# Professional robotic lawn mower

## Who needs it
Grounds teams of parks, hotels and business sites. They want large lawns kept short every day, with nobody walking behind a machine and no boundary wire to bury and repair.

## Product
- Battery mower that steers itself by satellite position and returns to charge.
- Premium product. 4,000 a year.

## Targets
- **Area:** lawns up to 10,000 m², every part passed at least once in three days.
- **Cut:** 260 mm wide. The height can be set from 25 to 50 mm by remote command.
- **Energy:** 36 V, 62 W average while mowing, 2.5 hours on one charge.
- **Slopes:** up to 45%, going up and coming down, also on wet grass.
- **Size:** at most 900 mm long, 650 mm wide and 350 mm high.
- **Mass:** at most 20 kg, so that one person can carry it.

## Safety
- To EN 50636-2-107.
- The blades stop when the mower is lifted at either end.
- One push by hand on top stops all motion.
- An obstacle met at full speed feels no more than 300 N.

## Environment
- Outdoors all season, in sun, rain, dust and clippings.
- Washed with a hose: IPX5.
- Stones, roots and kerbs are met daily.

## Must fit
- Our existing charging station. Its two sprung contacts close on the mower near the nose, 130 mm apart and 245 mm above the ground, with 42 V and 7 A.
- The station's guide wire, which leads the mower in over the last metres.

## Service
- Blades and wheels are changed on the lawn with a screwdriver or hex key at most.
- The electronics can be reached without taking off the wheels or the cutting gear.

## Design

**What the lawn asks**

Area sets the speed. At 0.5 m/s and 260 mm the mower sweeps 0.13 m²/s, or 468 m²/h. With 2.5 hours of mowing and about 1.5 of charging it works 15 hours a day, which gives 7,000 m². Three days give 21,000 m², twice the lawn, and that leaves room for overlap.

Energy sets the battery. 62 W for 2.5 hours is 155 Wh. I take a 36 V, 8 Ah pack, 288 Wh. At 80% depth and 80% of its capacity after ageing, 184 Wh remain.

The slope sets the drive. At the 20 kg limit, 45% pulls back with 196 × 0.41 = 80 N. Grass adds about 13 N of rolling resistance. On wheels of 125 mm radius that is 93 × 0.125 / 2 = 5.8 N m each.

**Two driven wheels, and the price of that downhill**

I put two large driven wheels at the rear and two casters in front. Steering comes from the speed difference, so the mower turns on the spot. Four driven wheels would grip better. But two more gearmotors and wheels add 4.2 kg and save only the 1.1 kg of beam and casters, which takes 17.5 kg to 20.6 kg, over the limit.

Each wheel has a 36 V brushless motor and a 150:1 planetary gearbox: 0.055 × 150 = 8.2 N m, about 6 after losses, with 15 allowed as a peak. The output shaft runs in two 6001 bearings 25 mm apart, in an aluminium flange. The tread's middle lies 30 mm outside the outer bearing. Uphill at 20 kg a wheel carries 77 N, so that bearing sees 77 × 55 / 25 = 170 N, far below its static rating of about 2.4 kN. A hexagonal aluminium hub spreads the torque from the shaft's 10 mm flats to 22 mm flats in the plastic rim. A hand nut holds the wheel.

Switched off, the gearboxes alone can't be trusted to hold the mower, and on a steep slope it could roll. One wheel is loaded more when the mower stands askew, so each has to hold 1.5 × 80 × 0.125 / 2 = 7.5 N m. A spring-applied brake on each motor's tail gives 0.05 × 150 = 7.5 N m, and closes when its supply is cut. That leaves no margin at 20 kg; the 17.5 kg as drawn ask for 6.6 N m. The hold is to be tested on the slope. The two add 0.16 kg, and draw 6 W while they are open.

I estimate the centre of mass 114 mm ahead of the axle and 150 mm high, with the battery on the front floor to help keep the nose down. Going up 45%, the driven wheels carry (231 + 67) / 345 = 86% of the load and need a grip of 0.52. Coming down they carry 47% and need 0.95. Twenty tall lugs in each of two rows help, but wet turf won't give that.

**A body that gives**

A rigid body with a 5 mm pressure strip has 5 mm in which to stop: ½ × 17.5 × 0.5² = 2.2 J over 5 mm is 440 N on average. So I split the mower into a sealed chassis and a body that floats over it on four rubber buffers. Together they give about 13 N/mm. Two posts in holes of the deck end the travel at 18 mm, where the buffers push with 235 N and have taken 2.1 J. At the 0.59 m/s that the motors can reach, the 13 kg behind them would bring 2.3 J, and a hard hit would reach the posts. So the controller limits the mower to 0.5 m/s, where they bring ½ × 13 × 0.5² = 1.6 J and stop after 16 mm. Two magnets under the body move over Hall sensors and report a push from any side. Skirts and rear bumper hang on webbed brackets, and a steel stay ties the front bumper to the body, so that a push moves the body and not just the panel.

**Three points on uneven ground**

Four wheels on a rigid frame would leave one in the air. The casters sit on one beam that rocks 5° each way, 14 mm at a caster. The beam's pivot also senses a lift: an acetal block turns on the pin and slides in a window of the beam. Off the ground the beam falls 10 mm and takes a magnet away from a sensor inside the chassis. No hole goes through the tub for it. Two ribs on the tub back the beam when a caster meets a kerb.

**Cutting close without digging in**

Five small pivoting blades swing back from stones. A 40 W motor drives the disc directly: 0.15 N m at 2,500 rpm is 39 W, and the tips run at 34 m/s. A belt would add wear and another seal. A free-turning dished plate slides on the turf 6 mm below the blades.

For the height I consider a vertical slide and a parallelogram. A slide that carries the head directly would pass every bump into its screw. Two 90 mm arms keep the disc level and shift it only 2 mm lengthwise over the range. The head lies on a rubber-sleeved peg of a lever, which a self-locking screw raises and lowers. With 20 mm of carriage travel each way the blades stand at 20 to 60 mm. The head weighs 13 N, against 100 N from the drive. Over a root it lifts off the peg: 29 mm from the 40 mm setting, but only about 9 mm from the highest, where the guard meets the tub early. A rubber bellows closes the floor round the head, and a membrane vent lets the displaced air out.

**Keeping the hose out**

Everything electrical that can be spoiled sits in a PC-ABS tub under a lid. A 3 mm foam seal is squeezed to 2 mm by 14 screws. O-rings close the motor flanges, and lip seals close the turning shafts. Outside are the bare charging strips and sealed units: radar, antenna, switches and lamps in welded cases. One 16-core harness and one charging pair leave through sealed plugs on the lid, with slack for the body's float. The lid's own leads let it rise 180 mm.

The stop panel is a hinged part of the top skin. A push opens a switch that cuts the supply of all four drives. The drivers stay awake, so they can still brake the disc and wheels. The wheels' holding brakes lose their supply too, and close.

**Making 4,000 a year**

Moulding pays for the skin, tub, beam, arms and wheels. It asks for about 1° of draft on walls, even thickness and few slides. The skin is ASA for the sun, 3 mm thick, and 3.5 mm in the shell under it. Most loaded parts are PA6-GF30, and sliding ones acetal. The motor flanges, 8,000 a year, are die-cast and then turned where bearings, seals and seats need it. Brackets are laser-cut and bent, since their numbers don't carry a press tool. Blades, 20,000 a year before spares, are stamped, hardened and ground. Motors, gearboxes, battery, bearings, seals and connectors are bought.

**Assembly and service**

The drives go into the tub first, then pivot bracket, cutting head, arms, height drive, battery and boards, then the lid with its buffers. Beam, casters and wheels follow, then the disc and blades from below. The body is built up apart, plugged in and screwed to the buffers, and the top covers press on last. For service the covers pull off, four screws free the body, and 14 more the lid. Each blade has one screw, a drive wheel needs no tool, and a caster wheel needs one hex key.

**Check against the brief**

- Area: met by calculation, with 21,000 m² in three days at the 0.5 m/s that a collision allows. The real overlap is to be tested.
- Cut: 260 mm, met. Height 20 to 60 mm for the 25 to 50 asked, met; setting it remotely through the modem is to be tested.
- Energy: 36 V and 288 Wh, met for 2.5 hours at 62 W. With the holding brakes' 6 W on top it is 68 × 2.5 = 170 Wh, within the 184 by only 8%, and 68 W is over the 62 W asked for. The brakes' current must be lowered once they are open, and what is left of the 6 W saved elsewhere. The average draw, brakes included, is to be tested against the 62 W.
- Slope, going up: met on torque at 17.5 kg, with (172 × 0.41 + 13) × 0.125 / 2 = 5.2 of about 6 N m. At 20 kg it is 5.8, too close to call without a trial. The grip of 0.52 on wet grass is to be tested. I estimate that the chassis stays down on the beam up to 58%; to be tested.
- Slope, coming down on wet grass: missed. It will slide on the steepest parts, so it must back down them: tail first the driven wheels carry 89% and need a grip of 0.51, to be tested too. The radar then faces away, and how to brake without lifting the nose, even when the supply is cut, has to be worked out. The holding brakes close at once in that case, with 2 × 7.5 / 0.125 = 120 N and the gearboxes' losses on top, and where the wheels grip, 172 × 0.91 × 114 / 150 = 119 N lifts the nose.
- Size: about 780 × 590 × 310 mm of 900 × 650 × 350, met. Mass: 17.5 of 20 kg, met.
- Lift: sensed when the front leaves the ground. Missed for a lift by the tail alone, because the casters still carry the beam. The tail needs lift sensing of its own, wherever a hand takes it. The model that follows has neither this nor the sensing and braking that backing down a slope asks for, and each holds up its release.
- Stop by one push: met in layout, as the panel gives 4 mm at a switch that opens after 2. Stopping times and the rest of EN 50636-2-107 are to be tested.
- Collision under 300 N: at 0.5 m/s the 13 kg bring 1.6 J of the 2.1 J that the buffers can take, and the buffers push with 206 N; that leaves room for softer rubber. But wheels that push on with 0.5 / 0.018 = 28 N use up the rest, so the controller must cut their drive at the first bump signal. The first knock of the 4.2 kg body, the contact with the posts, and wheels that still push, are to be tested.
- IPX5, a season outdoors, and knocks from stones, roots and kerbs: to be tested.
- Station: strips 130 mm apart and 245 mm high, met at their middle; the plug's 63 V and 16 A cover 42 V and 7 A. Their edges are only 0.8 mm thick and fall 4 mm along their length, so the contact's height tolerance has to be worked out with the station. Finding the guide wire with the loop board is to be tested, as are satellite steering and the return to charge.
- Service: met, with a screw per blade, at most a hex key per wheel, and a lid that opens with wheels and cutting gear in place.
- Cost: not costed.

design.py (build123d, millimetres) builds the pieces and their assembly, and ends with product, the parts list, where each made piece names the folder of its shop programs. Part 1 of 4:

FILE: design.py
"""Professional robotic lawn mower, 36 V, 260 mm cut.

Pieces are drawn in the mower's frame: X forward, Y to its left, Z up, from the ground under the rear axle.
The finished assembly is turned so that the nose faces -y.
"""
import math
from functools import cache

from build123d import *


WALL, SHELL = 3, 3.5  # outer panels, and the body under them
SEAM = 0.8  # gap between panels
DRAFT, PIN_DRAFT = 1, 0.6  # of walls, and of bosses, pins and ribs
SMOOTH = 500  # a line of a net that is no crease
PITCH = {3: 0.5, 4: 0.7, 5: 0.8, 6: 1, 8: 1.25}  # metric coarse threads
INSERTS = {4: (5.6, 6.4), 6: (8, 12.7), 8: (9.7, 12.7)}  # hole and length of the standard heat-set inserts
FAR = 700  # beyond the mower, for cutters

# ---------------------------------------------------------------- the skin
# A net is rows of (x, y, z) on the left half. Each row and each column is a line of the styling; its number says how far its blend reaches.
# Body, from the nose round to the tail. Columns: hem, tuck, bulge, belt seam, band, flank, crease, ridge, valley, deck.
BODY_NET = [
    [(498, 100, 50), (495, 100, 110), (491, 100, 140), (489, 100, 160), (479, 100, 188), (455, 96, 205), (430, 92, 219), (400, 86, 232), (370, 77, 243), (325, 55, 255)],
    [(468, 194, 50), (465, 192, 110), (462, 190, 140), (459, 188, 160), (451, 182, 188), (434, 172, 203), (413, 160, 219), (385, 145, 231), (355, 120, 244), (305, 56, 258)],
    [(414, 256, 50), (412, 253, 110), (410, 250, 140), (408, 247, 163), (402, 240, 193), (392, 218, 209), (379, 197, 224), (352, 170, 236), (325, 138, 248), (280, 57, 262)],
    [(335, 272, 50), (335, 269, 110), (335, 266, 145), (335, 263, 169), (335, 254, 198), (330, 210, 227), (326, 198, 236), (305, 172, 244), (280, 140, 255), (250, 58, 266)],
    [(262, 268, 50), (264, 265, 110), (266, 262, 148), (268, 258, 172), (275, 246, 204), (275, 205, 230), (272, 193, 246), (258, 168, 253), (240, 140, 260), (220, 58, 269)],
    [(222, 254, 50), (225, 251, 110), (228, 247, 150), (232, 242, 178), (243, 222, 216), (242, 204, 231), (238, 193, 251), (224, 167, 259), (208, 142, 263), (195, 58, 271)],
    [(186, 222, 50), (189, 219, 110), (201, 219, 155), (201, 215, 187), (215, 206, 218), (219, 202, 234), (218, 197, 254), (200, 170, 265), (185, 142, 265), (170, 58, 273)],
    [(130, 256, 50), (131, 253, 110), (133, 250, 155), (135, 246, 184), (140, 238, 222), (145, 232, 243), (150, 223, 268), (138, 190, 283), (130, 145, 270), (120, 58, 276)],
    [(60, 262, 50), (60, 263, 110), (60, 262, 155), (60, 259, 184), (60, 256, 225), (60, 253, 255), (58, 244, 280), (55, 200, 299), (55, 146, 276), (55, 58, 279)],
    [(-60, 256, 50), (-60, 262, 110), (-60, 263, 155), (-60, 257, 184), (-60, 254, 225), (-60, 251, 255), (-58, 241, 279), (-58, 198, 298), (-55, 146, 276), (-40, 58, 279)],
    [(-135, 242, 50), (-140, 257, 108), (-140, 260, 154), (-138, 229, 184), (-136, 220, 215), (-135, 215, 240), (-132, 208, 262), (-124, 176, 278), (-110, 136, 271), (-76, 50, 278)],
    [(-196, 170, 50), (-241, 166, 104), (-247, 164, 154), (-237, 154, 181), (-234, 149, 208), (-231, 145, 226), (-221, 139, 243), (-196, 122, 255), (-160, 98, 265), (-96, 36, 277)],
    [(-214, 66, 50), (-252, 66, 102), (-255, 66, 152), (-248, 66, 180), (-246, 64, 206), (-243, 62, 222), (-233, 60, 238), (-206, 55, 255), (-168, 46, 268), (-106, 16, 276)],
]
BODY_ROWS = [SMOOTH, SMOOTH, SMOOTH, SMOOTH, SMOOTH, SMOOTH, 7, SMOOTH, SMOOTH, SMOOTH, SMOOTH, SMOOTH, SMOOTH]
BODY_COLUMNS = [0, 12, 8, SMOOTH, 7, SMOOTH, 4, 10, SMOOTH, 4, 0]
BODY_CROWN = 330  # the net is closed above the deck, where the covers lie

# Belt of skirts and front bumper, from the wheel arch to the nose. Columns: hem, knuckle, shoulder, seam, lip under the body.
BELT_NET = [
    [(95, 281, 58), (95, 286, 72), (95, 276, 153), (100, 256, 178), (100, 248, 179)],
    [(140, 285, 58), (140, 290, 72), (145, 280, 154), (140, 244, 182), (139, 236, 183)],
    [(180, 287, 58), (182, 292, 72), (205, 285, 151), (198, 214, 186), (198, 206, 187)],
    [(215, 289, 58), (220, 294, 72), (255, 289, 147), (236, 246, 176), (240, 238, 177)],
    [(225, 288.6, 58), (230, 293, 72), (270, 279, 151), (268, 259, 171), (269, 251, 172)],
    [(325, 291, 58), (326, 295, 72), (338, 281, 149), (335, 265, 168), (335, 257, 169)],
    [(395, 278, 58), (398, 282, 72), (416, 263, 144), (408, 248, 161), (404, 241, 162)],
    [(474, 233, 58), (479, 236, 72), (463, 219, 144), (447, 205, 159), (441, 199, 160)],
    [(510, 154, 58), (516, 156, 72), (495, 149, 144), (480, 139, 159), (472, 136, 160)],
    [(520, 50, 58), (526, 50, 72), (508, 50, 144), (494, 50, 159), (486, 50, 160)],
]
BELT_ROWS = [0, SMOOTH, 10, 3, 4, SMOOTH, SMOOTH, SMOOTH, SMOOTH, SMOOTH]
BELT_COLUMNS = [0, 5, 4, 2, 0]

# Nose panel, from its rear edge down to the belt. Columns: edge, foot of the block, its top edge, rim and floor of the scoop.
NOSE_NET = [
    [(305, 102, 255), (305, 62, 257), (305, 46, 258), (305, 32, 258), (305, 22, 258)],
    [(336, 106, 248), (335, 63, 251), (333, 46, 253), (333, 32, 254), (333, 22, 254)],
    [(366, 112, 240), (365, 64, 244), (360, 50, 257), (360, 34, 258), (360, 24, 259)],
    [(420, 121, 220), (420, 63, 226), (420, 52, 253), (420, 35, 255), (420, 26, 256)],
    [(452, 125, 202), (458, 60, 208), (478, 46, 248), (479, 35, 250), (474, 27, 250)],
    [(461, 126, 196), (471, 59, 199), (483, 48, 215), (484, 33, 215), (476, 24, 213)],
    [(466, 126, 192), (477, 59, 195), (484, 49, 206), (485, 32, 206), (485.5, 23, 209)],
    [(470, 126, 189), (483, 59, 190), (486, 49, 191), (487, 32, 191), (487, 23, 191)],
    [(475, 126, 184), (489, 60, 184), (490, 48, 184), (491, 32, 184), (491, 22, 184)],
    [(484, 126, 158), (495, 60, 158), (496, 48, 158), (497, 32, 158), (497, 22, 158)],
]
NOSE_ROWS = [0, 10, 12, SMOOTH, 9, 4, 4, 4, 4, 0]
NOSE_COLUMNS = [0, 8, 6, 4, 4]

# Rear cover, from the tail forward. Columns: wing, foot, shoulder, rim and floor of the finger recess.
HATCH_NET = [
    [(-132, 155, 262), (-130, 98, 267), (-128, 66, 269), (-128, 40, 270), (-124, 34, 266)],
    [(-95, 155, 272), (-95, 102, 275), (-94, 66, 297), (-93, 40, 302), (-88, 34, 292)],
    [(-78, 155, 276), (-78, 103, 278), (-78, 67, 299), (-78, 40, 304), (-80, 32, 304)],
    [(5, 155, 281), (5, 106, 282), (5, 70, 303), (5, 40, 307), (5, 28, 307)],
    [(98, 155, 277), (98, 104, 278), (98, 63, 298), (108, 40, 300), (110, 26, 301)],
    [(150, 155, 270), (156, 100, 273), (163, 66, 274), (166, 40, 275), (167, 26, 275)],
]
HATCH_ROWS = [0, 4, 4, SMOOTH, 7, 0]
HATCH_COLUMNS = [0, 3, 5, 3, 3]

STOP_NET = [[(150, 90, 273), (150, 35, 276)], [(240, 90, 265), (240, 35, 268)], [(335, 90, 250), (335, 35, 254)]]

# Seams in plan (x, y, corner radius) and from the side (x, z, corner radius)
WELL_PLAN = [(-121, 86, 10), (-46, 103, 4), (-43, 146, 4), (150, 146, 0), (196, 149, 16), (231, 192, 0), (231, 300, 0), (FAR, 300, 0)]  # the recess for the covers
DECK_Z, SILL_Z = 238, 186
WELL_SIDE = [(-FAR, DECK_Z, 0), (236, DECK_Z, 0), (241, 228, 6), (277, 202, 10), (440, 190, 0), (455, SILL_Z, 0), (FAR, SILL_Z, 0)]
DECK_PLAN = [(200, 168, 0), (272, 140, 20), (308, 60, 20)]  # room for the chassis
HATCH_PLAN = [(-121, 86, 10), (-46, 103, 4), (-43, 146, 4), (64, 146, 3), (64, 106, 3), (144, 96, 14), (159, 70, 20), (163, 20, 60)]
STOP_PLAN = [(144, 80, 0), (321, 71, 0), (326, 20, 60)]
NOSE_HALF, NOSE_FOOT = 113, 161.5
NOSE_PLAN = [(326, 20, 60), (321, 71, 0), (322, 87, 12), (450, NOSE_HALF, 60), (520, NOSE_HALF, 0)]
LAMP_PLAN = [(58, 160), (58, 135), (208, 119, 18), (271, 184, 3), (231, 192), (200, 192)]
ARCH_SIDE = [(138, 184, 0), (98, 229, 60), (56, 260, 25), (-62, 260, 25), (-125, 208, 0)]
BELT_SEAM = [(FAR, 160.5, 0), (450, 160.5, 0), (410, 163, 0), (335, 169.5, 0), (262, 173, 40), (198, 189, 45), (138, 184, 0)]
TAIL_SEAM = [(-125, 208, 0), (-163, 211, 10), (-195, 239, 4), (-216, 236, 6), (-FAR, 236, 0)]
TAIL_EDGE = [(-125, 208, 0), (-131, 201, 0), (-141, 146, 60), (-145, 65, 8), (-205, 76, 20), (-270, 110, 0)]
TAIL_RIDGE = [(-110, 281), (-163, 275), (-205, 249)]  # x, top
TAIL_PANEL = [(-100, 84, 0), (-184, 84, 12), (-199, 40, 40)]  # it is moulded with the shell, and its seam is a groove
HEM_Z, HEM_STEP = 60, [(185, 62.5, 0), (195, 54, 0)]  # between its corners the front bumper ends a little higher
SKIRT_EDGE = [(138, 200, 0), (137, 160, 60), (128, 115, 90), (108, HEM_Z, 14), (125, HEM_Z, 0)]
BUMPER_SEAM = [(403, 200, 0), (403, 161, 0), (413, 144, 0), (394, 72, 0), (389, HEM_Z, 0)]
STRIP_FRONT = [(93, 95, 14), (113, 136, 6), (262, 132, 8), (290, 65, 0)]  # the rubber strip from ahead: y, z, radius
INSERT_FRONT = [(90, 107, 14), (109, 146, 0), (NOSE_HALF + 1, 170, 0)]
POCKET_MOUTH, POCKET_FLOOR, POCKET_X, POCKET_Z = (76, 35), (38, 25), 497, 129
SLOT_AT, SLOT_TURN, SLOT_WIDE, SLOT_Z = (464, 144), 21, 60, 177  # headlamp slots
PAD_PLAN = [(-43, 203), (36, 196), (29, 231), (-41, 221)]
PAD_Z, PAD_HIGH = 303, 7
PLINTH_ROWS = [(272, 13), (289, 6.5), (PAD_Z, 1.5)]  # z, how far it stands round the pad
GRIP_ROWS = [(250, 217, 316, 36), (262, 226, 307, 26), (270, 231, 302, 20), (281, 235, 299, 17), (298, 240, 296, 15)]  # z, rear, front, half width
GRIP_TOP = 293
GRIP_HOLLOW, GRIP_WAIST = [(243, 281, 3), (288, 274, 3), (289, 304), (242, 304)], (15, 13.5)  # for finger and thumb; the half width there, low and high
GRIP_SEAT = [(228, 287, 0), (241, 287, 0), (245, GRIP_TOP, 4), (283, GRIP_TOP, 12), (295, 271, 0), (320, 271, 0)]  # under its rubber pad
GRIP_PAD = [(237, 287, 0), (242, GRIP_TOP + 4, 7), (285, GRIP_TOP + 4, 16), (299.5, 271, 0)]


# ---------------------------------------------------------------- sculpted surfaces
def shares(rows, reach, ring):
    """For each step between two rows, the shares of it that the blends at its two ends take."""
    out = []
    for k in range(len(rows) - (not ring)):
        nxt = (k + 1) % len(rows)
        length = sum((b - a).length for a, b in zip(rows[k], rows[nxt])) / len(rows[k])
        a, b = (min(r / length, 1) for r in (reach[k], reach[nxt]))
        a, b = (min(a, 0.5), min(b, 0.5)) if min(a, b) > 0.5 else (min(a, 1 - b), b) if a > b else (a, min(b, 1 - a))
        out.append((a / (a + b), b / (a + b)) if a + b > 0.75 else (a, b))
    return out


def blended(rows, parts, ring):
    """Control rows of the quadratic spans that round the corners between rows."""
    out = []
    for k, (a, b) in enumerate(parts):
        between = lambda t: [p + (q - p) * t for p, q in zip(rows[k], rows[(k + 1) % len(rows)])]
        out += [rows[k], between(a)] if a else [rows[k]]
        if a + b < 0.999:
            out += [between((a + 1 - b) / 2), between(1 - b)]
    return [out[-1], *out] if ring else out


def sunk(net, depth, ring):
    """The net moved inward by depth, with mitred corners."""
    out = [list(row) for row in net]
    for i, row in enumerate(net):
        for j, p in enumerate(row):
            normals = [(net[(i + u) % len(net)][j] - p).cross(row[j + v] - p).normalized() * (u * v)
                       for u in (1, -1) for v in (1, -1) if (ring or 0 <= i + u < len(net)) and 0 <= j + v < len(row)]
            way = sum(normals, Vector()).normalized()
            out[i][j] = p - way * (depth * len(normals) / sum(way.dot(n) for n in normals))
    return out


def poles(net, rows, columns, depth, ring=False, level=None):
    """Control points of the surface that lies depth under the net's. level: heights at which its first and last columns are held."""
    net = [[Vector(p) for p in row] for row in net]
    across = lambda grid: [list(line) for line in zip(*grid)]
    along, over = shares(net, rows, ring), shares(across(net), columns, False)
    net = sunk(net, depth, ring) if depth else net
    if level:
        net = [[Vector(row[0].X, row[0].Y, level[0]), *row[1:-1], Vector(row[-1].X, row[-1].Y, level[1])] for row in net]
    return across(blended(across(blended(net, along, ring)), over, False))


def patches(grid):
    return [Face.make_bezier_surface([row[j:j + 3] for row in grid[i:i + 3]]) for i in range(0, len(grid) - 1, 2) for j in range(0, len(grid[0]) - 1, 2)]


def sewn(faces):
    solid = Solid(Shell(faces))
    return solid if solid.volume > 0 else Solid(solid.wrapped.Reversed())


def sheet(net, rows, columns, top=0, bottom=WALL):
    """The solid between two depths under an open net."""
    a, b = poles(net, rows, columns, top), poles(net, rows, columns, bottom)
    rims = [(a[0], b[0]), (a[-1], b[-1]), *(([r[j] for r in a], [r[j] for r in b]) for j in (0, -1))]
    edge = [Face.make_bezier_surface([p[k:k + 3], q[k:k + 3]]) for p, q in rims for k in range(0, len(p) - 1, 2)]
    return sewn(patches(a) + patches(b) + edge)


def other(points):
    """The same points on the right side, in the opposite order."""
    return [(p[0], -p[1], *p[2:]) for p in points[::-1]]


def both(points):
    return [*points, *other(points)]


@cache
def body_form(depth):
    """All that lies more than depth under the body's skin."""
    half = [[*row, (row[-1][0] * 0.95, row[-1][1] * 0.7, BODY_CROWN)] for row in BODY_NET]
    net = (half + [[(x, -y, z) for x, y, z in row] for row in half[::-1]])
    grid = poles(net, BODY_ROWS + BODY_ROWS[::-1], BODY_COLUMNS, depth, ring=True, level=(BODY_NET[0][0][2] - depth, BODY_CROWN + depth))
    caps = [Face(Wire([Edge.make_bezier(*(row[j] for row in grid[i:i + 3])) for i in range(0, len(grid) - 1, 2)])) for j in (0, -1)]
    return sewn(patches(grid) + caps)


@cache
def belt_form(top=0, bottom=WALL):
    net = BELT_NET + [[(x, -y, z) for x, y, z in row] for row in BELT_NET[::-1]]
    return sheet(net[::-1], BELT_ROWS + BELT_ROWS[::-1], BELT_COLUMNS, top, bottom)


def panel_form(net, rows, columns, top=0, bottom=WALL):
    """A panel that lies across the mower's middle."""
    return sheet([other(row[::-1]) + row[::-1] for row in net], rows, columns + columns[::-1], top, bottom)


# ---------------------------------------------------------------- plain helpers
def rounded_corners(points, grow):
    """Each corner of an outline that is moved outward by grow: its place, its radius, the ways in and out, and the angle between them."""
    corners = [Vector(p[0], p[1]) for p in points]
    turn = math.copysign(1, sum(a.cross(b).Z for a, b in zip(corners, corners[1:] + corners[:1])))
    for k, p in enumerate(corners):
        come, go = (p - corners[k - 1]).normalized(), (corners[(k + 1) % len(corners)] - p).normalized()
        bend = math.atan2(come.cross(go).Z, come.dot(go))
        out = Vector(come.Y + go.Y, -come.X - go.X).normalized() * turn
        p += out * (grow / math.cos(bend / 2))
        radius = points[k][2] if len(points[k]) > 2 and abs(bend) > 0.01 else 0
        yield p, radius and max(radius + grow * turn * math.copysign(1, bend), 0.3), come, go, bend


def outline(points, grow=0):
    """A closed outline through (u, v) or (u, v, corner radius), moved outward by grow."""
    marks = []
    for p, radius, come, go, bend in rounded_corners(points, grow):
        back = radius * math.tan(abs(bend) / 2)
        marks.append((p - come * back, p + (go - come).normalized() * (radius / math.cos(bend / 2) - radius), p + go * back) if radius else (p,))
    edges = []
    for mark, nxt in zip(marks, marks[1:] + marks[:1]):
        edges += [Edge.make_three_point_arc(*mark)] if len(mark) == 3 else []
        edges += [Edge.make_line(mark[-1], nxt[0])] if (mark[-1] - nxt[0]).length > 1e-4 else []
    return Wire(edges)


def box_plan(x0, x1, y0, y1, radius=0):
    return [(x0, y0, radius), (x1, y0, radius), (x1, y1, radius), (x0, y1, radius)]


def prism(points, z0=-FAR, z1=FAR, grow=0, draft=0):
    """A plan outline from z0 to z1; with draft it narrows toward z1."""
    if draft:
        return Solid.make_loft([Pos(0, 0, z0) * outline(points, grow), Pos(0, 0, z1) * outline(points, grow - abs(z1 - z0) * math.tan(math.radians(draft)))], ruled=True)
    return Solid.extrude(Pos(0, 0, z0) * Face(outline(points, grow)), (0, 0, z1 - z0))


def side_prism(points, y0=-FAR, y1=FAR, grow=0, draft=0):
    """An (x, z) outline from y0 to y1."""
    return Plane.XZ * prism(points, -y0, -y1, grow, draft)


def front_prism(points, x0=-FAR, x1=FAR, grow=0, draft=0):
    """A (y, z) outline from x0 to x1."""
    return Plane.YZ * prism(points, x0, x1, grow, draft)


def turned(points):
    """An (r, z) outline revolved about Z."""
    return Solid.revolve(Plane.XZ * Face(outline(points)), 360, Axis.Z)


def post(d, z0, z1, x=0, y=0, draft=0):
    """A round post, d across at z0; with draft it narrows toward z1."""
    if draft:
        return Pos(x, y) * turned([(0, z0), (d / 2, z0), (d / 2 - abs(z1 - z0) * math.tan(math.radians(draft)), z1), (0, z1)])
    return Solid.make_cylinder(d / 2, abs(z1 - z0), Plane((x, y, min(z0, z1))))


def moulded_bore(d, z0, land, z1, x=0, y=0):
    """A bore with a true land of 3 mm from the height land, which opens toward both ends with draft."""
    rows = [(z0, land - z0), (land, 0), (land + 3, 0), (z1, z1 - land - 3)]
    return Pos(x, y) * turned([(0, z0), *dict.fromkeys((d / 2 + far * math.tan(math.radians(0.55)), z) for z, far in rows), (0, z1)])


def tap_hole(d, depth):
    """A tapped hole that goes up from the origin; the drill goes two pitches further."""
    pitch = PITCH[d]
    return turned([(0, -1), (d / 2, -1), (d / 2, depth), ((d - pitch) / 2, depth), ((d - pitch) / 2, depth + 2 * pitch), (0, depth + 2 * pitch)])


def cut(*tools):
    add(list(tools), mode=Mode.SUBTRACT)


def keep(tool):
    add(tool, mode=Mode.INTERSECT)


def below(side):
    """The region under a line of (x, z)."""
    return [*side, (side[-1][0], -50), (side[0][0], -50)]


def pair(points):
    """Each (x, y, ...) on the left and on the right."""
    return [(p[0], s * p[1], *p[2:]) for p in points for s in (1, -1)]


def front_outline(points):
    """A (y, z, radius) half outline made whole."""
    return [(-y, z, r) for y, z, r in points[::-1]] + points


def ring_of(count, radius, start=0):
    return [(radius * math.cos(math.radians(start + k * 360 / count)), radius * math.sin(math.radians(start + k * 360 / count))) for k in range(count)]


def rooted(feature, panel, start, way=(0, 0, 1), into=1.2):
    """A boss or stud that runs from start along way, ended inside the panel's wall."""
    point, normal = min(panel.find_intersection_points(Axis(start, way)), key=lambda hit: (hit[0] - Vector(start)).length)
    return feature.split(Plane(point - normal * into, z_dir=normal), Keep.TOP)


def hang(panel, x, y, z, d, pilot):
    """Adds a cored boss that hangs from the panel down to z."""
    add(rooted(post(d, z, z + 70, x, y, -PIN_DRAFT), panel, (x, y, z)))
    cut(rooted(post(pilot, z - 1, z + 70, x, y, PIN_DRAFT), panel, (x, y, z), into=-0.3))


def other_hand(piece):
    with BuildPart() as p:
        add(piece.mirror(Plane.XZ))
    return p.part


# ---------------------------------------------------------------- the body and how its panels are held
BOSS, PILOT, CLEAR = 8.5, 3.3, 4.6  # for 4.2 screws in plastic
SMALL_BOSS, SMALL_PILOT, SMALL_CLEAR = 6, 2.3, 3.2  # for 2.9 screws
TOWER_TOP = 2.5
PEG_D, GROMMET_HOLE, GROMMET_PANEL, GROMMET_LIP = 7.3, 10, 1.5, 2
TOP_PEGS = [(110, 117, 254), (305, 160, 224), (398, 160, 205)]  # x, y, top of the tower
HATCH_PEGS = [(-55, 50, 280), (75, 45, 278)]
NOSE_SCREWS = [(345, 78, 227), (428, 88, 199)]
LENS_SCREWS = [(110, 137), (221, 154)]
HARNESS_D, CLIP_SCREW = 8, (40, 130)  # two P-clips under the deck take the harnesses' pull
TAB_THICK, TAB_WIDE = 2.8, 16
SKIRT_BRACKETS, SKIRT_TABS = [(272, 232, 170), (330, 238, 167)], [(380, 227, 162.8)]  # x, y of the screw, top of the tab
BRACKET_PITCH, GUSSET_FOOT = 35, 95  # a bracket has a second screw further in, and two webs down the skirt
TAB_TAPER = BRACKET_PITCH * math.tan(math.radians(PIN_DRAFT))
INNER_TABS = [(x, y - BRACKET_PITCH, z - TAB_TAPER) for x, y, z in SKIRT_BRACKETS]
BUMPER_TABS = [(425, 196, 158.2), (424, 124, 158.2)]
INSERT_TABS = [(455, 62, 158.5)]
TAIL_TABS, TAIL_GUSSET_FOOT = [(-214, 45, 230), (-202, 125, 230)], 167  # brackets too; their webs end clear of the lid through the body's travel
INNER_TAIL_TABS = [(x + BRACKET_PITCH, y, z - TAB_TAPER) for x, y, z in TAIL_TABS]
STAY_THICK, STAY_X, STAY_Y, STAY_Z, STAY_FOOT = 2, 503.5, 51, 176, (82, 104)  # the stay takes a collision from the bumper to the body's sill
STAY_SCREWS, STAY_FOOT_SCREW = [(410, 41), (446, 41)], (61, 93)
STAY_SIDE = [(402, STAY_Z), (454, STAY_Z), (454, 166, 3), (476, STAY_FOOT[1], 12), (STAY_X, STAY_FOOT[1]), (STAY_X, STAY_FOOT[0]), (470, STAY_FOOT[0], 20), (402, 160, 6)]
SILL_RIB, SILL_RIB_Y = [(307.3, 198.4), (440, 188.5), (454, 184.8), (454, 189), (420, 216), (307.3, 234)], 37
MOUNTS, BUFFER, BUFFER_PLATE, BUFFER_SEAT = [(250, 118), (-92, 62)], (20, 40), 2, DECK_Z - SHELL + 0.6  # the body floats on four rubber columns, 13 N/mm together
BODY_TRAVEL, TRAVEL_POST, TRAVEL_STOPS = 18, 18, [(-35, 0), (215, 0)]  # a collision at full speed takes about 16 mm of the travel, and 206 N
PAD_STUDS, GRIP_STUDS, STUD_D = [(-22, 212), (16, 213)], [(252, 0), (270, 0)], 5
STRIP_STUDS = [(45, 80), (145, 84), (145, 118), (200, 100), (245, 100)]  # y, z
HOLDER_SCREWS, HOLDER_Z, HOLDER_Y, HOLDER_X = [(414, 33), (452, 33)], 238.3, 44, 400
HOLDER_ROWS = [(HOLDER_X, 65, 248.5, 255), (479, 60, 243, 249)]  # x, edge, height of the contact, top
CONTACT_THICK, CONTACT_LONG, CONTACT_X, TONGUE_PITCH = 0.8, 62, 444, 38
RADAR_SCREW_Y, RADAR_SEAT = 49, POCKET_X - 2
HINGE_X, HINGE_Z, HINGE_D, HINGE_LUG_Y, CRADLE_Y, STOP_ANGLE = 172, 258, 5, 66, 89, 2
HINGE_SCREW_X, HINGE_TOP, HINGE_HALF = HINGE_X + 6.5, HINGE_Z + HINGE_D / 2 + 0.1, CRADLE_Y + 0.5
STOP_GUIDE, STOP_SPRING_TOP, STOP_PEG = (285, 46), 254, (262, 46)
STOP_SPRING = (0.9, 13)  # wire, outside; it stands in a ring on the deck, and on a spigot of the panel
STOP_SWITCH, PLUNGER_TOP = (290, 0), GRIP_ROWS[0][0] + 0.5
BUMP_MAGNETS, MAGNET_Z, MAGNET = [(170, -70), (20, -75)], 232, (15, 5)
ANTENNA_AT, ANTENNA_PITCH = (15, 0), 84
BUTTONS, CONSOLE_Z, CONSOLE_PLAN = pair([(-106, 15)]), 264, box_plan(-135, -90, -33, 33, 6)  # main switch and start button stand on a block that drains onto the deck
HATCH_NOTCH = box_plan(-140, -77, -28, 28, 4)  # the opening in the rear cover's slope, through which a finger reaches them
LAMP_BOARD, LAMP_PITCH, BOARD_THICK = (44, 14), 34, 1.6
# Each lamp is a welded case with a sealed lead. In its frame x points away from the lead.
CASE_PLAN, CASE_WALL, CASE_FLOOR, CASE_RIM, CAP_THICK = [(-24, 24.6, 2), (-5.2, 25.6, 2), (-2.5, 9, 60)], 1.8, 1.5, 6.9, 1.5
CASE_BOARD_X, CASE_EAR_X, EAR_THICK, CASE_PEG = -14.5, -29, 2, 3
LEAD_D, LEAD_Z, LEAD_SEAL, GLAND_PLAN = 2.5, 3.6, (4.4, 4), box_plan(-28.5, -23, -4, 4)
WARNING_AT, WARNING_Z, HEADLAMP_Z = (165, 146), DECK_Z + 6, SLOT_Z + 0.3
DECK_HOLES = [(365, 0, 30), (206, 124, 12), (206, -124, 14), (75, 0, 12)]  # for the leads, and to drain


def slot_place(side):
    return Location((SLOT_AT[0], side * SLOT_AT[1], 0), side * SLOT_TURN)


def lamp_places():
    """The two headlamps, then the two warning lights."""
    return [slot_place(s) * Pos(0, 0, HEADLAMP_Z) for s in (1, -1)] + [Location((x, y, WARNING_Z), math.copysign(90, y)) for x, y in pair([WARNING_AT])]


def well(depth):
    """The recess for the covers, or that much more."""
    with BuildPart() as p:
        add([prism(both(WELL_PLAN), 305, 150, depth, DRAFT), prism(both(WELL_PLAN), 305, 400, depth)])
        cut(side_prism(below(WELL_SIDE), grow=-depth), prism(both(DECK_PLAN), DECK_Z - depth, 140, -depth, -3), prism(CONSOLE_PLAN, CONSOLE_Z - min(depth, WALL), 200, -depth, -3))
    return p.part


def plinths(depth):
    one = Solid.make_loft([Pos(0, 0, z - depth * (z == PAD_Z)) * outline([(*p, 4) for p in PAD_PLAN], grow - depth) for z, grow in PLINTH_ROWS])
    return [one, one.mirror(Plane.XZ)]


def tail_ridge(depth):
    return Solid.make_loft([Plane.YZ.offset(x) * outline(front_outline([(42, top, 20), (96, top - 17, 0), (96, 218, 0)]), -depth) for x, top in TAIL_RIDGE], ruled=True)


def make_body_shell():
    pegs, screws = pair(TOP_PEGS + HATCH_PEGS), pair(NOSE_SCREWS)
    with BuildPart() as room:
        add(body_form(SHELL))
        add([*plinths(SHELL), tail_ridge(SHELL)])
        cut(well(SHELL))
        add([post(17, z - GROMMET_PANEL, 180, x, y, -2) for x, y, z in pegs] + [post(11, z - TOWER_TOP, 180, x, y, -2) for x, y, z in screws])
    with BuildPart() as p:
        add(body_form(0))
        add([*plinths(0), tail_ridge(0)])
        cut(well(0))
        cut(prism(both(TAIL_PANEL), 245, 285, SEAM).cut(prism(both(TAIL_PANEL)), body_form(1)))
        add([post(21.5, z, 184, x, y, -2) for x, y, z in pegs] + [post(15.5, z, 184, x, y, -2) for x, y, z in screws])
        cut(side_prism(below(BELT_SEAM + TAIL_SEAM)))
        cut(*(side_prism([(ARCH_SIDE[0][0], 150), *ARCH_SIDE, (ARCH_SIDE[-1][0], 150)], s * 165, s * FAR) for s in (1, -1)))
        cut(room.part)
        cut(prism(box_plan(462, FAR, -NOSE_HALF - SEAM, NOSE_HALF + SEAM), 100, 250))
        cut(*(slot_place(s) * prism(box_plan(CASE_PLAN[0][0] - 1, 30, -SLOT_WIDE / 2 - 6 * (s > 0), SLOT_WIDE / 2 + 6 * (s < 0)), SLOT_Z, 200) for s in (1, -1)))
        cut(*(slot_place(s) * prism(GLAND_PLAN, SLOT_Z, 200, 1) for s in (1, -1)))
        skin = p.part
        # bosses for the tabs of skirts and bumpers, and for the headlamps
        belt = pair(SKIRT_BRACKETS + INNER_TABS + SKIRT_TABS + BUMPER_TABS + INSERT_TABS + [(x, y, STAY_Z) for x, y in STAY_SCREWS])
        ears = [(at * Pos(x, y)).position for at in lamp_places() for x, y in pair([(CASE_EAR_X, LAMP_PITCH / 2)])]
        lamps, warnings = [(x, y, z + EAR_THICK) for x, y, z in ears[:4]], [(x, y) for x, y, _ in ears[4:]]
        add([rooted(post(BOSS, z, z + 60, x, y, -PIN_DRAFT), skin, (x, y, z)) for x, y, z in belt + pair(TAIL_TABS + INNER_TAIL_TABS)])
        add([rooted(post(SMALL_BOSS, z, z + 20, x, y, -PIN_DRAFT), skin, (x, y, z)) for x, y, z in lamps])
        add([side_prism(SILL_RIB) & prism(box_plan(300, 470, y - 0.8, y + 0.8), DECK_Z, 180, draft=-PIN_DRAFT) for y in (SILL_RIB_Y, -SILL_RIB_Y)])
        # on the deck: hinge cradles, bosses for warning lights, antenna and clips, sleeves for the sensors' magnets, rings for the stop springs
        antenna = [(ANTENNA_AT[0], s * ANTENNA_PITCH / 2) for s in (1, -1)]
        cradles, half = pair([(HINGE_SCREW_X, CRADLE_Y)]), HINGE_D / 2
        add([prism(box_plan(HINGE_X - 5, x, y - 3, y + 3, 1), HINGE_TOP, DECK_Z - 1, draft=-PIN_DRAFT) for x, y in cradles])
        cut(*(prism(box_plan(HINGE_X - 2.5, HINGE_X + 2.1, y - 1.1, y + 1.1, 0.8), HINGE_Z - 5, DECK_Z - SHELL - 1, draft=-PIN_DRAFT) for _, y in cradles))
        add([post(BOSS, HINGE_TOP, DECK_Z - 1, x, y, -PIN_DRAFT) for x, y in cradles])
        add([post(SMALL_BOSS, WARNING_Z, DECK_Z - 1, x, y, -1) for x, y in warnings] + [post(BOSS, DECK_Z + 10, DECK_Z - 1, x, y, -1) for x, y in antenna + pair([CLIP_SCREW])])
        add([post(MAGNET[0] + 4, z, DECK_Z - 1, x, y, -1) for x, y in BUMP_MAGNETS for z in (MAGNET_Z, MAGNET_Z + MAGNET[1] + 3)])
        add([post(STOP_SPRING[1] + 3.6, DECK_Z + 2.5, DECK_Z - 1, x, y, -1).cut(post(STOP_SPRING[1] + 0.4, DECK_Z, DECK_Z + 3, x, y, -1)) for x, y in pair([STOP_GUIDE])])
        cut(*(prism(box_plan(HINGE_X - half - 0.1, HINGE_X + half + 0.1, *sorted((y - math.copysign(6, y), y + math.copysign(1.3, y)))), HINGE_Z - half, 270) for _, y in cradles),
            *(post(PILOT, 150, 215, x, y) for x, y, _ in belt), *(post(SMALL_PILOT, 170, 200, x, y) for x, y, _ in lamps),
            *(rooted(post(PILOT, z - 1, z + 60, x, y, PIN_DRAFT), skin, (x, y, z), into=-0.3) for x, y, z in pair(TAIL_TABS + INNER_TAIL_TABS)),
            *(post(GROMMET_HOLE, z - 3, z + 1, x, y) for x, y, z in pegs), *(post(CLEAR, z - 4, z + 1, x, y) for x, y, z in screws),
            *(post(STUD_D, PAD_Z - 5, PAD_Z + 1, x, y) for x, y in pair(PAD_STUDS)), *(post(MAGNET[0] + 0.2, MAGNET_Z - 1, MAGNET_Z + MAGNET[1], x, y) for x, y in BUMP_MAGNETS),
            *(post(BUFFER[0] + 0.4, BUFFER_SEAT - 1, BUFFER_SEAT, x, y) for x, y in pair(MOUNTS)))
        through = [(PILOT, cradles + antenna + pair([CLIP_SCREW])), (SMALL_PILOT, warnings), (TRAVEL_POST + 2 * BODY_TRAVEL + 0.5, TRAVEL_STOPS), (CLEAR, pair(LENS_SCREWS)), (6.6, pair(MOUNTS)), (10, pair([STOP_GUIDE])), (12.2, [STOP_SWITCH])]
        cut(*(post(d, 225, 261, x, y) for d, spots in through for x, y in spots), *(post(d, 180, 245, x, y) for x, y, d in DECK_HOLES), *(post(16.2, 250, 270, x, y) for x, y in BUTTONS))
    return p.part


@cache
def top_field():
    """The skin over the left half of the recess."""
    with BuildPart() as p:
        add(body_form(0))
        keep(prism(box_plan(60, FAR, 65, FAR), 180, 300))
        cut(body_form(WALL))
        cut(side_prism(below(WELL_SIDE), grow=SEAM))
        keep(prism(both(WELL_PLAN), grow=-SEAM - 0.5))
    return p.part


def peg(panel, x, y, z):
    """Adds a peg for the grommet in a tower of that height."""
    seat = z + GROMMET_LIP
    add(rooted(Pos(x, y) * turned([(0, seat - 9), (PEG_D / 2 - 0.8, seat - 9), (PEG_D / 2, seat - 7), (PEG_D / 2, seat), (4.5, seat), (5, seat + 50), (0, seat + 50)]), panel, (x, y, z)))
    cut(rooted(post(3.8, seat - 10, seat + 50, x, y, PIN_DRAFT), panel, (x, y, z), into=-0.3))


@cache
def make_left_top_cover():
    with BuildPart() as p:
        add(top_field())
        for plan, gap in ((both(HATCH_PLAN), SEAM / 2), (both(STOP_PLAN), SEAM / 2), (both(NOSE_PLAN), SEAM / 2 + 0.05), (LAMP_PLAN, SEAM / 2)):
            cut(prism(plan, grow=gap))
        for spot in TOP_PEGS:
            peg(top_field(), *spot)
    return p.part


def make_right_top_cover():
    return other_hand(make_left_top_cover())


@cache
def make_left_warning_lens():
    with BuildPart() as p:
        add(top_field())
        keep(prism(LAMP_PLAN, grow=-SEAM / 2))
        cut(prism(both(HATCH_PLAN), grow=SEAM / 2))
        for x, y in LENS_SCREWS:
            hang(top_field(), x, y, DECK_Z, BOSS - 0.5, PILOT)
    return p.part


def make_right_warning_lens():
    return other_hand(make_left_warning_lens())


def make_rear_cover():
    skin = panel_form(HATCH_NET, HATCH_ROWS, HATCH_COLUMNS)
    with BuildPart() as p:
        add(skin)
        keep(prism(both(HATCH_PLAN), grow=-SEAM))
        cut(prism(HATCH_NOTCH))
        for spot in pair(HATCH_PEGS):
            peg(skin, *spot)
    return p.part


def grip(depth):
    low, high = (y - depth for y in GRIP_WAIST)
    hollow = side_prism(GRIP_HOLLOW, 10, 24, 1.15 * depth - 2, -30) & front_prism([(low, 262), (high, 300), (30, 300), (30, 262)])
    with BuildPart() as p:
        add(Solid.make_loft([Pos(0, 0, z) * outline(box_plan(a, b, -w, w, 0.4 * w), -depth) for z, a, b, w in GRIP_ROWS]))
        cut(side_prism([*GRIP_SEAT, (320, 320), (228, 320)], grow=depth), hollow, hollow.mirror(Plane.XZ))
    return p.part


def stop_panel_blank():
    skin = panel_form(STOP_NET, [0, SMOOTH, 0], [0, SMOOTH])
    with BuildPart() as p:
        add(grip(0))
        cut(panel_form(STOP_NET, [0, SMOOTH, 0], [0, SMOOTH], WALL / 2, 25))
        add(skin)
        cut(grip(2.5))
        keep(prism(both(STOP_PLAN), grow=-SEAM / 2))
        cut(prism(both(HATCH_PLAN), grow=SEAM))
        for _, y in pair([(0, HINGE_LUG_Y)]):
            add(rooted(prism(box_plan(HINGE_X - 5.5, HINGE_X + 5.5, y - 2, y + 2), HINGE_Z - 5.5, 290, draft=-PIN_DRAFT), skin, (HINGE_X, y, HINGE_Z)))
        for x, y in pair([STOP_GUIDE]):
            add([rooted(post(STOP_SPRING[1] + 1, STOP_SPRING_TOP, 290, x, y, -1), skin, (x, y, DECK_Z)), post(STOP_SPRING[1] - 2 * STOP_SPRING[0] - 0.4, STOP_SPRING_TOP, STOP_SPRING_TOP - 2.5, x, y, 2)])
            hang(skin, x, y, DECK_Z - SHELL, BOSS - 0.5, PILOT)
        for x, y in pair([STOP_PEG]):  # they land on the deck, and spare the switch
            hang(skin, x, y, DECK_Z + (x + 3 - HINGE_X) * math.sin(math.radians(STOP_ANGLE)), 6, 2.5)
        add(prism(box_plan(STOP_SWITCH[0] - 0.9, STOP_SWITCH[0] + 0.9, -24, 24), PLUNGER_TOP, GRIP_TOP, draft=-PIN_DRAFT) & grip(1.2))  # the web that presses the switch
        cut(*(post(STUD_D, GRIP_TOP - 4, GRIP_TOP + 1, x, y) for x, y in GRIP_STUDS))
    return p.part


def side_pin(d, x, z, y0, y1):
    return Solid.make_cylinder(d / 2, abs(y1 - y0), Plane((x, min(y0, y1), z), z_dir=(0, 1, 0)))


def fore_pin(d, y, z, x0, x1):
    return Solid.make_cylinder(d / 2, abs(x1 - x0), Plane((min(x0, x1), y, z), z_dir=(1, 0, 0)))


def stop_panel_cores():
    return [side_pin(HINGE_D - 0.06, HINGE_X, HINGE_Z, s * (HINGE_LUG_Y - 4), s * 200) for s in (1, -1)]


def make_stop_panel():
    with BuildPart() as p:
        add(stop_panel_blank())
        cut(*stop_panel_cores())
    return p.part


def make_hinge_rod():
    with BuildPart() as p:
        Cylinder(HINGE_D / 2, 2 * HINGE_HALF)
    return p.part


def stud(x, y, z, grip_length):
    """A rubber stud with two barbs that hangs from z."""
    r, end = STUD_D / 2, z - grip_length
    barbs = turned([(0, end), (r + 0.6, end), (r - 1, end - 3), (0, end - 3)]) & prism(box_plan(-9, 9, -0.6 * r, 0.6 * r))
    return Pos(x, y) * turned([(0, z + 1), (r, z + 1), (r, end - 2), (r - 0.8, end - 3.5), (0, end - 3.5)]).fuse(barbs)


def make_grip_pad():
    with BuildPart() as p:
        add(side_prism(GRIP_PAD + GRIP_SEAT[4:0:-1], -20, 20))
        keep(front_prism([(-17, 265), (17, 265), (14.3, GRIP_TOP + 4.5, 3), (-14.3, GRIP_TOP + 4.5, 3)]))
        add([stud(x, y, GRIP_TOP, 2.5) for x, y in GRIP_STUDS])
    return p.part


@cache
def make_left_support_pad():
    with BuildPart() as p:
        add(Solid.make_loft([Pos(0, 0, PAD_Z + z) * outline([(*c, 4) for c in PAD_PLAN], grow) for z, grow in ((0, 0), (PAD_HIGH - 2, -0.8), (PAD_HIGH, -3))], ruled=True))
        add([stud(x, y, PAD_Z, SHELL) for x, y in PAD_STUDS])
    return p.part


def make_right_support_pad():
    return other_hand(make_left_support_pad())


def make_nose_panel():
    skin = panel_form(NOSE_NET, NOSE_ROWS, NOSE_COLUMNS)
    with BuildPart() as p:
        add(skin)
        keep(prism(both(NOSE_PLAN), NOSE_FOOT, FAR, -SEAM / 2))
        cut(*(prism(box_plan(HOLDER_X - 0.3, 520, s * (HOLDER_Y - 0.3), s * 80), HOLDER_Z - 0.3, 280) for s in (1, -1)))
        for x, y, z in pair(NOSE_SCREWS):
            hang(skin, x, y, z, BOSS, PILOT)
        for x, y in pair(HOLDER_SCREWS):
            hang(skin, x, y, HOLDER_Z + 2, SMALL_BOSS, SMALL_PILOT)
    return p.part


def contact_place(side):
    """The contact's frame: x along its edge, y outward, from the holder's outer face."""
    a, b = (Vector(x, side * y, z) for x, y, z, _ in HOLDER_ROWS)
    along = (b - a).normalized()
    return Plane(a + (b - a) * ((CONTACT_X - a.X) / (b.X - a.X)), x_dir=along, z_dir=along.cross(Vector(0, side, 0))).location


@cache
def make_left_contact_holder():
    def section(x, edge, mid, top, wall=0):
        points = [(HOLDER_Y - 2 * wall, HOLDER_Z), (edge - 9, HOLDER_Z), (edge, mid - 2.5), (edge, mid + 2.5), (HOLDER_Y + 5, top - 0.4), (HOLDER_Y - 2 * wall, top)]
        return Plane.YZ.offset(x) * outline(points, -wall)

    rear, front = HOLDER_ROWS
    drawn = lambda wall, end: side_prism(box_plan(HOLDER_X + wall, end, HOLDER_Z + wall, 270), HOLDER_Y, 80, 0.001, 0.7)
    with BuildPart() as p:
        add(Solid.make_loft([section(*rear), section(*front), section(front[0] + 5, front[1] - 5, front[2] - 1, front[3] - 3)], ruled=True) & drawn(0, 500))
        cut(Solid.make_loft([section(*rear, 2), section(*front, 2), section(front[0] + 3, front[1] - 3, front[2] - 0.6, front[3] - 1.8, 2)], ruled=True) & drawn(2, front[0] + 2.9))
        add([side_prism(box_plan(x - 6, x + 6, HOLDER_Z, HOLDER_Z + 2), HOLDER_Y, y - 4, 0.1, 0.55) for x, y in HOLDER_SCREWS])
        cut(*(prism([(x - 1.7, y - 5), (x + 1.7, y - 5), (x + 1.6, y + 1.6), (x - 1.6, y + 1.6)], 230, 245) for x, y in HOLDER_SCREWS))
        slot = [prism(box_plan(k * TONGUE_PITCH / 2 - 3.12, k * TONGUE_PITCH / 2 + 3.12, -6, 1), 0.02 - CONTACT_THICK / 2, CONTACT_THICK / 2 - 0.02) for k in (1, -1)]
        cut(*(contact_place(1) * s for s in slot))
    return p.part


def make_right_contact_holder():
    return other_hand(make_left_contact_holder())


TONGUE = [(3.15, 0, 0), (3.15, -2.2, 0), (3.35, -2.2, 0), (3.15, -4, 0), (3.15, -11, 0), (2.4, -12, 0)]  # a barb behind the holder's wall, then a 6.3 x 0.8 tab to IEC 61210
DETENTS, DETENT_D = [(k * TONGUE_PITCH / 2, -8) for k in (1, -1)], 1.65
CONTACT_PLAN = [(CONTACT_LONG / 2, 3, 1), (CONTACT_LONG / 2, 0, 0.8), *((TONGUE_PITCH / 2 + s * x, y, r) for s in (1, -1) for x, y, r in TONGUE[::s])]
CONTACT_PLAN += [(-x, y, r) for x, y, r in CONTACT_PLAN[::-1]]


def make_charging_contact():
    with BuildPart() as p:
        add(prism(CONTACT_PLAN, -CONTACT_THICK / 2, CONTACT_THICK / 2))
        cut(*(post(DETENT_D, -1, 1, x, y) for x, y in DETENTS))
    return p.part

def tab(x, y, z, turn, length, bracket=False, foot=GUSSET_FOOT):
    """A slotted tab whose screw stands at x, y; it runs outward, turn degrees from X."""
    half, slot, end, draft = TAB_WIDE / 2, CLEAR / 2, -6 - BRACKET_PITCH * bracket, math.tan(math.radians(PIN_DRAFT))
    mouth, root = slot + 0.1 - end * draft, half + 1 + 0.5 * bracket
    plan = [(length, -root), (length, root), (end, half, 2), (end, mouth), (slot, slot, 2), (slot, -slot, 2), (end, -mouth), (end, -half, 2)]
    taper = [(u, z - TAB_THICK / 2 + s * (TAB_THICK / 2 + u * draft)) for s in (1, -1) for u in (end - 1, length + 1)[::s]]
    gusset = side_prism([(end + 3, z - 1), (length, z - 1), (length, foot - 12), (end + 3, z - 6)])
    webs = [gusset & front_prism(box_plan(v - 0.7, v + 0.7, 50, DECK_Z), end, length + 1, draft=-PIN_DRAFT) for v in (half - 1.7, 1.7 - half) if bracket]
    plate = prism(plan) & side_prism(taper)
    return Location((x, y, 0), turn) * (plate.fuse(*webs) if webs else plate)


def belt_tab(x, y, z, turn, proud=0, bracket=False):
    """A tab that goes on from the belt's lip."""
    outside = belt_form(-7, 1.1 - proud)
    return tab(x, y, z, turn, 75, bracket).cut(outside).solids().sort_by_distance((x, y, z))[0]


@cache
def make_left_skirt():
    with BuildPart() as p:
        add(belt_form())
        keep(side_prism(SKIRT_EDGE + BUMPER_SEAM[::-1], 0, FAR))
        add([belt_tab(*spot, 90, bracket=spot in SKIRT_BRACKETS) for spot in SKIRT_BRACKETS + SKIRT_TABS])
    return p.part


def make_right_skirt():
    return other_hand(make_left_skirt())


def bumper_side(grow):
    return side_prism([p[:2] for p in BUMPER_SEAM] + [(FAR, HEM_Z), (FAR, 200)], grow=grow)


def fore_boss(panel, x, y, z):
    """Adds a cored boss that stands back from a front panel as far as x."""
    at = Plane((x, y, z), z_dir=(1, 0, 0))
    add(rooted(at * post(BOSS, 0, 30, draft=-PIN_DRAFT), panel, at.origin, (1, 0, 0)))
    cut(rooted(at * post(PILOT, -1, 30, draft=PIN_DRAFT), panel, at.origin, (1, 0, 0), -0.3))


def make_front_bumper():
    with BuildPart() as p:
        add(belt_form())
        add([belt_tab(*spot, 0) for spot in pair(BUMPER_TABS)])
        keep(bumper_side(-SEAM / 2))
        cut(front_prism(front_outline(INSERT_FRONT)), front_prism(front_outline(HEM_STEP)))
        cut(*(fore_pin(STUD_D - 0.2, s * y, z, 400, 560) for y, z in STRIP_STUDS for s in (1, -1)))
        for s in (1, -1):
            fore_boss(belt_form(), STAY_X, s * STAY_FOOT_SCREW[0], STAY_FOOT_SCREW[1])
    return p.part


def make_bumper_stay():
    t, x, y, z, tip = STAY_THICK, STAY_X, STAY_Y, STAY_Z, STAY_FOOT_SCREW[0] + 8
    foot = [(x - 3 * t, y - t), (x, y - t, 2 * t), (x, tip), (x - t, tip), (x - t, y, t), (x - 3 * t, y)]
    with BuildPart() as p:
        add(front_prism([(-y, 50), (-y, z, 2 * t), (y, z, 2 * t), (y, 50), (y - t, 50), (y - t, z - t, t), (t - y, z - t, t), (t - y, 50)], 0, x - 3 * t))
        keep(side_prism([(u, h + (h == z), *r) for u, h, *r in STAY_SIDE]))
        add([prism(foot, *STAY_FOOT), prism(other(foot), *STAY_FOOT)])
        cut(*(post(CLEAR, z - 5, z + 1, u, v) for u, v in pair(STAY_SCREWS)), *(fore_pin(CLEAR, s * STAY_FOOT_SCREW[0], STAY_FOOT_SCREW[1], x - 5, x + 1) for s in (1, -1)))
    return p.part


def make_bumper_strip():
    skin = belt_form(-2.2, -0.05)
    with BuildPart() as p:
        add(skin)
        keep(front_prism(front_outline(STRIP_FRONT), 0, FAR))
        keep(bumper_side(-6))
        for y, z in ((s * y, z) for y, z in STRIP_STUDS for s in (1, -1)):
            x = min(hit[0].X for v in (-1.5, 1.5) for hit in belt_form().find_intersection_points(Axis((380, y + v, z + STUD_D / 2 + 0.6), (1, 0, 0))))  # the bumper's inner face
            add(rooted(Plane((x + 20, y, z), x_dir=(0, 0, 1), z_dir=(1, 0, 0)) * stud(0, 0, 0, 20), skin, (380, y, z), (1, 0, 0), 1))
    return p.part


def funnel(wall):
    sizes = ((POCKET_X - wall, POCKET_FLOOR, 1), (POCKET_X + 16, POCKET_MOUTH, 1), (POCKET_X + 26, POCKET_MOUTH, 1.25))
    return Solid.make_loft([Plane.YZ.offset(x) * outline(box_plan(-k * w / 2, k * w / 2, POCKET_Z - k * h / 2, POCKET_Z + k * h / 2, 3), wall * 1.2) for x, (w, h), k in sizes], ruled=True)


def make_front_insert():
    skin = belt_form(-1, WALL - 1)
    with BuildPart() as p:
        add(funnel(2).cut(belt_form(-7, 0.4)).solids().sort_by(Axis.X)[0])
        add(skin)
        keep(front_prism(front_outline(INSERT_FRONT), 460, 540, 0.4 - SEAM, PIN_DRAFT))
        cut(funnel(0), front_prism(box_plan(-POCKET_FLOOR[0] / 2, POCKET_FLOOR[0] / 2, POCKET_Z - POCKET_FLOOR[1] / 2, POCKET_Z + POCKET_FLOOR[1] / 2, 3), 480, POCKET_X))
        add([belt_tab(*spot, 0, 1) for spot in pair(INSERT_TABS)])
        for y in (RADAR_SCREW_Y, -RADAR_SCREW_Y):
            fore_boss(skin, RADAR_SEAT, y, POCKET_Z)
    return p.part


def make_rear_bumper():
    with BuildPart() as p:
        add(body_form(0))
        keep(side_prism(TAIL_EDGE + [(-FAR, 110)] + TAIL_SEAM[:0:-1], grow=-SEAM))
        cut(body_form(WALL))
        add([tab(x, y, z, 180, 60, bracket=True, foot=TAIL_GUSSET_FOOT) & body_form(WALL / 2) for x, y, z in pair(TAIL_TABS)])
    return p.part


def case_outline(z0, z1, grow=0, draft=DRAFT):
    """The lamp's case in plan, with the block for the lead's seal."""
    return prism(both(CASE_PLAN), z0, z1, grow, draft).fuse(prism(GLAND_PLAN, z0, z1, grow, draft))


def case_blank():
    ear = [(CASE_EAR_X - 4, LAMP_PITCH / 2 - 4, 3), (-23, LAMP_PITCH / 2 - 4), (-23, LAMP_PITCH / 2 + 4), (CASE_EAR_X - 4, LAMP_PITCH / 2 + 4, 3)]
    with BuildPart() as p:
        add([case_outline(0, CASE_RIM), prism(ear, 0, EAR_THICK), prism(other(ear), 0, EAR_THICK)])
        cut(prism(both(CASE_PLAN), CASE_RIM + 1, CASE_FLOOR, -CASE_WALL + 0.1, DRAFT))
        add([post(CASE_PEG, CASE_FLOOR, CASE_FLOOR + BOARD_THICK + 1, x, y, DRAFT) for x, y in pair([(CASE_BOARD_X, LAMP_PITCH / 2)])])
        cut(*(post(SMALL_CLEAR, -1, 3, x, y) for x, y in pair([(CASE_EAR_X, LAMP_PITCH / 2)])))
    return p.part


def case_core():
    bore, deep = LEAD_SEAL
    return fore_pin(bore, 0, LEAD_Z, -80, GLAND_PLAN[0][0] + deep).fuse(fore_pin(LEAD_D + 0.3, 0, LEAD_Z, -30, CASE_PLAN[0][0] + CASE_WALL + 0.1))


def make_headlamp_lens():
    """The case of a headlamp, and in clear material that of a warning light."""
    with BuildPart() as p:
        add(case_blank())
        cut(case_core())
    return p.part


def make_lamp_cap():
    """Two sleeves go over the case's pegs, and hold the board down."""
    with BuildPart() as p:
        add(case_outline(CASE_RIM, CASE_RIM + CAP_THICK, -0.12))
        add([post(6.2, CASE_RIM, CASE_FLOOR + BOARD_THICK, x, y, DRAFT).cut(post(CASE_PEG + 0.2, CASE_RIM, 0, x, y, -DRAFT)) for x, y in pair([(CASE_BOARD_X, LAMP_PITCH / 2)])])
    return p.part


# ---------------------------------------------------------------- chassis
AXLE_Z = 125
TUB_WALL, TUB_HALF, TUB_NOSE = 4, 172, 335
TUB_PLAN = [(-182, 130, 20), (-150, TUB_HALF, 20), (222, TUB_HALF, 40), (TUB_NOSE, 72, 20)]
FLOOR_LOW, FLOOR_HIGH = 72, 102
TUB_SIDE = [(-FAR, FLOOR_LOW, 0), (30, FLOOR_LOW, 8), (44, FLOOR_HIGH, 5), (FAR, FLOOR_HIGH, 0)]
FLOOR_TOP = FLOOR_HIGH + TUB_WALL
RIM_Z, RIM_THICK, RIM_WIDE, LID_Z, LID_THICK, LID_SEAT = 176, 3.5, 16, 178, 4, 4.6
LID_SCREWS = [(-193, 60), (-176, 157), (-70, 183), (60, 183), (185, 183), (287, 129), (TUB_NOSE + 10, 60)]
HUMP_PLAN, HUMP_Z = [(-62, 112, 20), (180, 112, 30), (248, 56, 20)], 228
SPLASH_SIDE, SPLASH_Y = [(-160, 175, 0), (-152, 228, 20), (-85, 258, 30), (70, 258, 30), (150, 215, 20), (158, 175, 0)], 168  # the walls behind the wheels
CAGE_X, CAGE_Y, CAGE_TOP = 60, 160.7, 140  # two wall ribs with a lip hold each backing ring until its screws are in
WALL_RIBS = (-110, -CAGE_X, CAGE_X, 110, 160, 205)
HANDLE_X, HANDLE_Z, HANDLE_HALF = (-228, -210), (100, 122), 52  # reached from under the rear bumper
SEAL_THICK, SEAL_EDGES = 3, (-1.1, 2.9)  # foam, squeezed to the 2 mm between rim and lid
LID_SOCKETS, VENT_AT, MOUNT_Z = [(272, 30)], (-130, -100), BUFFER_SEAT - BUFFER[1]
MOTOR_SEAT, FLANGE_D, FLANGE_SPIGOT, FLANGE_PCD, GEARBOX_PCD = 170.2, 86, 58, 70, 49
FLANGE_SCREWS, FLANGE_HOLE = ring_of(4, FLANGE_PCD / 2, 45), 5.5
CORD, GLAND_DEPTH = 2, 1.5  # of the O-rings
BEAM_Z, BEAM_X, BEAM_WIDE, BEAM_TOP, BEAM_BOTTOM, ROCK = 141, 360, 28, 164, 138, 5
BEAM_DROP, BEAM_FACES = 10, (BEAM_X - 13.5, BEAM_X + 13.5)  # off the ground, the beam falls so far on its pivot block, and takes its magnet from the lift sensor
PIVOT_THICK, PIVOT_HALF, PIVOT_FACE, PIVOT_TOP, PIVOT_TAIL = 3, 34, BEAM_FACES[0] - 0.3, RIM_Z - RIM_THICK - 1, 280  # the bracket under the nose that carries the pin; it is austenitic, so the lift sensor reads through it
PIVOT_SCREWS, PROP_RIB_Y, BACKING_RIB_Y = [(290, 18), (320, 18)], 26, 52
PIVOT_LIP = [(PIVOT_FACE + x, z) for x, z in ((0.1, RIM_Z - RIM_THICK + 1), (0.2, 168), (0.8, 167), (4, 167), (4.1, RIM_Z - RIM_THICK + 1))]  # under the rim; the bracket's top slides up behind it
PIVOT_LIP_HALF = 20
BOSS_FOOT = BEAM_Z + (LID_SCREWS[-1][1] + BOSS / 2) * math.tan(math.radians(ROCK)) + (BEAM_TOP - BEAM_Z) / math.cos(math.radians(ROCK))  # the front two stop the beam
DISC_X, THROAT_D, CLAMP_PCD = 190, 128, 146
BATTERY, BATTERY_AT = (164, 76, 62), (133, -120)  # cells in nested rows of 7, 6 and 7; it lies ahead of the axle, and keeps the nose down on a slope
STRAP_X, STRAP_Z = BATTERY[0] / 2 + 14, FLOOR_TOP + BATTERY[2] + 2
STRAP_HOLES = [(k * STRAP_X, 0) for k in (1, -1)]
BAY_PLAY, BAY_RIB, BAY_HIGH = 0.3, 2.3, 10
MAIN_BOARD, MAIN_AT, MAIN_Z, MAIN_HOLES = (122, 200), (-22, 0), 153, [(x, y) for x in (-54, 54) for y in (-92, 0, 92)]
LOOP_BOARD, LOOP_AT, LOOP_PITCH = (28, 100), (314, 0), 64
STAND_Z = FLOOR_TOP + 11.5  # top of the bosses on the front floor
ARM_X, ARM_LONG, ARM_Z, ARM_PIN_D = 52, 90, (140, 175), 6
BRACKET_SCREWS = [(52, 12), (70, 12)]
LIFT_AT, LIFT_FACE, LIFT_ROD, LIFT_SCREWS, LIFT_RANGE = (108, 90), 141, (122, 59), [(74, 90), (142, 102)], 20
ROD_D, ROD_FOOT, ROD_LONG, LIFT_STOP = 8, 130, 90, (122, 72)
MODEM_X, MODEM_Z, MODEM_PITCH = -130, STAND_Z - FLOOR_HIGH + FLOOR_LOW, 78
MODEM_SCREWS = pair([(MODEM_X, MODEM_PITCH / 2)])
HALL_BOARD, HALL_PITCH, HALL_Z = (34, 18), 26, HUMP_Z - LID_THICK - 8
HOME_MAGNET = (88, 70)
HALL_OFFSET = 8  # off its magnet's axis, a sensor reads a shift of the body: the front one lengthwise, the rear one crosswise
HALL_SPOTS = [(BUMP_MAGNETS[0][0] - HALL_OFFSET, BUMP_MAGNETS[0][1]), (BUMP_MAGNETS[1][0], BUMP_MAGNETS[1][1] + HALL_OFFSET), HOME_MAGNET]
TUB_TOWERS = [*((MAIN_AT[0] + x, y, MAIN_Z, SMALL_BOSS + 1, SMALL_PILOT) for x, y in MAIN_HOLES), *((BATTERY_AT[0] + x, BATTERY_AT[1], STRAP_Z, BOSS, PILOT) for x, _ in STRAP_HOLES), *((x, y, LIFT_FACE, BOSS, PILOT) for x, y in LIFT_SCREWS)]
CLAMP_HOLES, CLAMP_THICK = ring_of(8, CLAMP_PCD / 2, 22.5), 3.6
CLAMP_SCREWS = [(DISC_X + x, y) for x, y in CLAMP_HOLES]


def tub_form(depth):
    with BuildPart() as p:
        add(prism(both(TUB_PLAN), RIM_Z + depth, 60, -depth + depth * math.tan(math.radians(DRAFT)), DRAFT))
        cut(side_prism(below(TUB_SIDE), grow=depth))
    return p.part
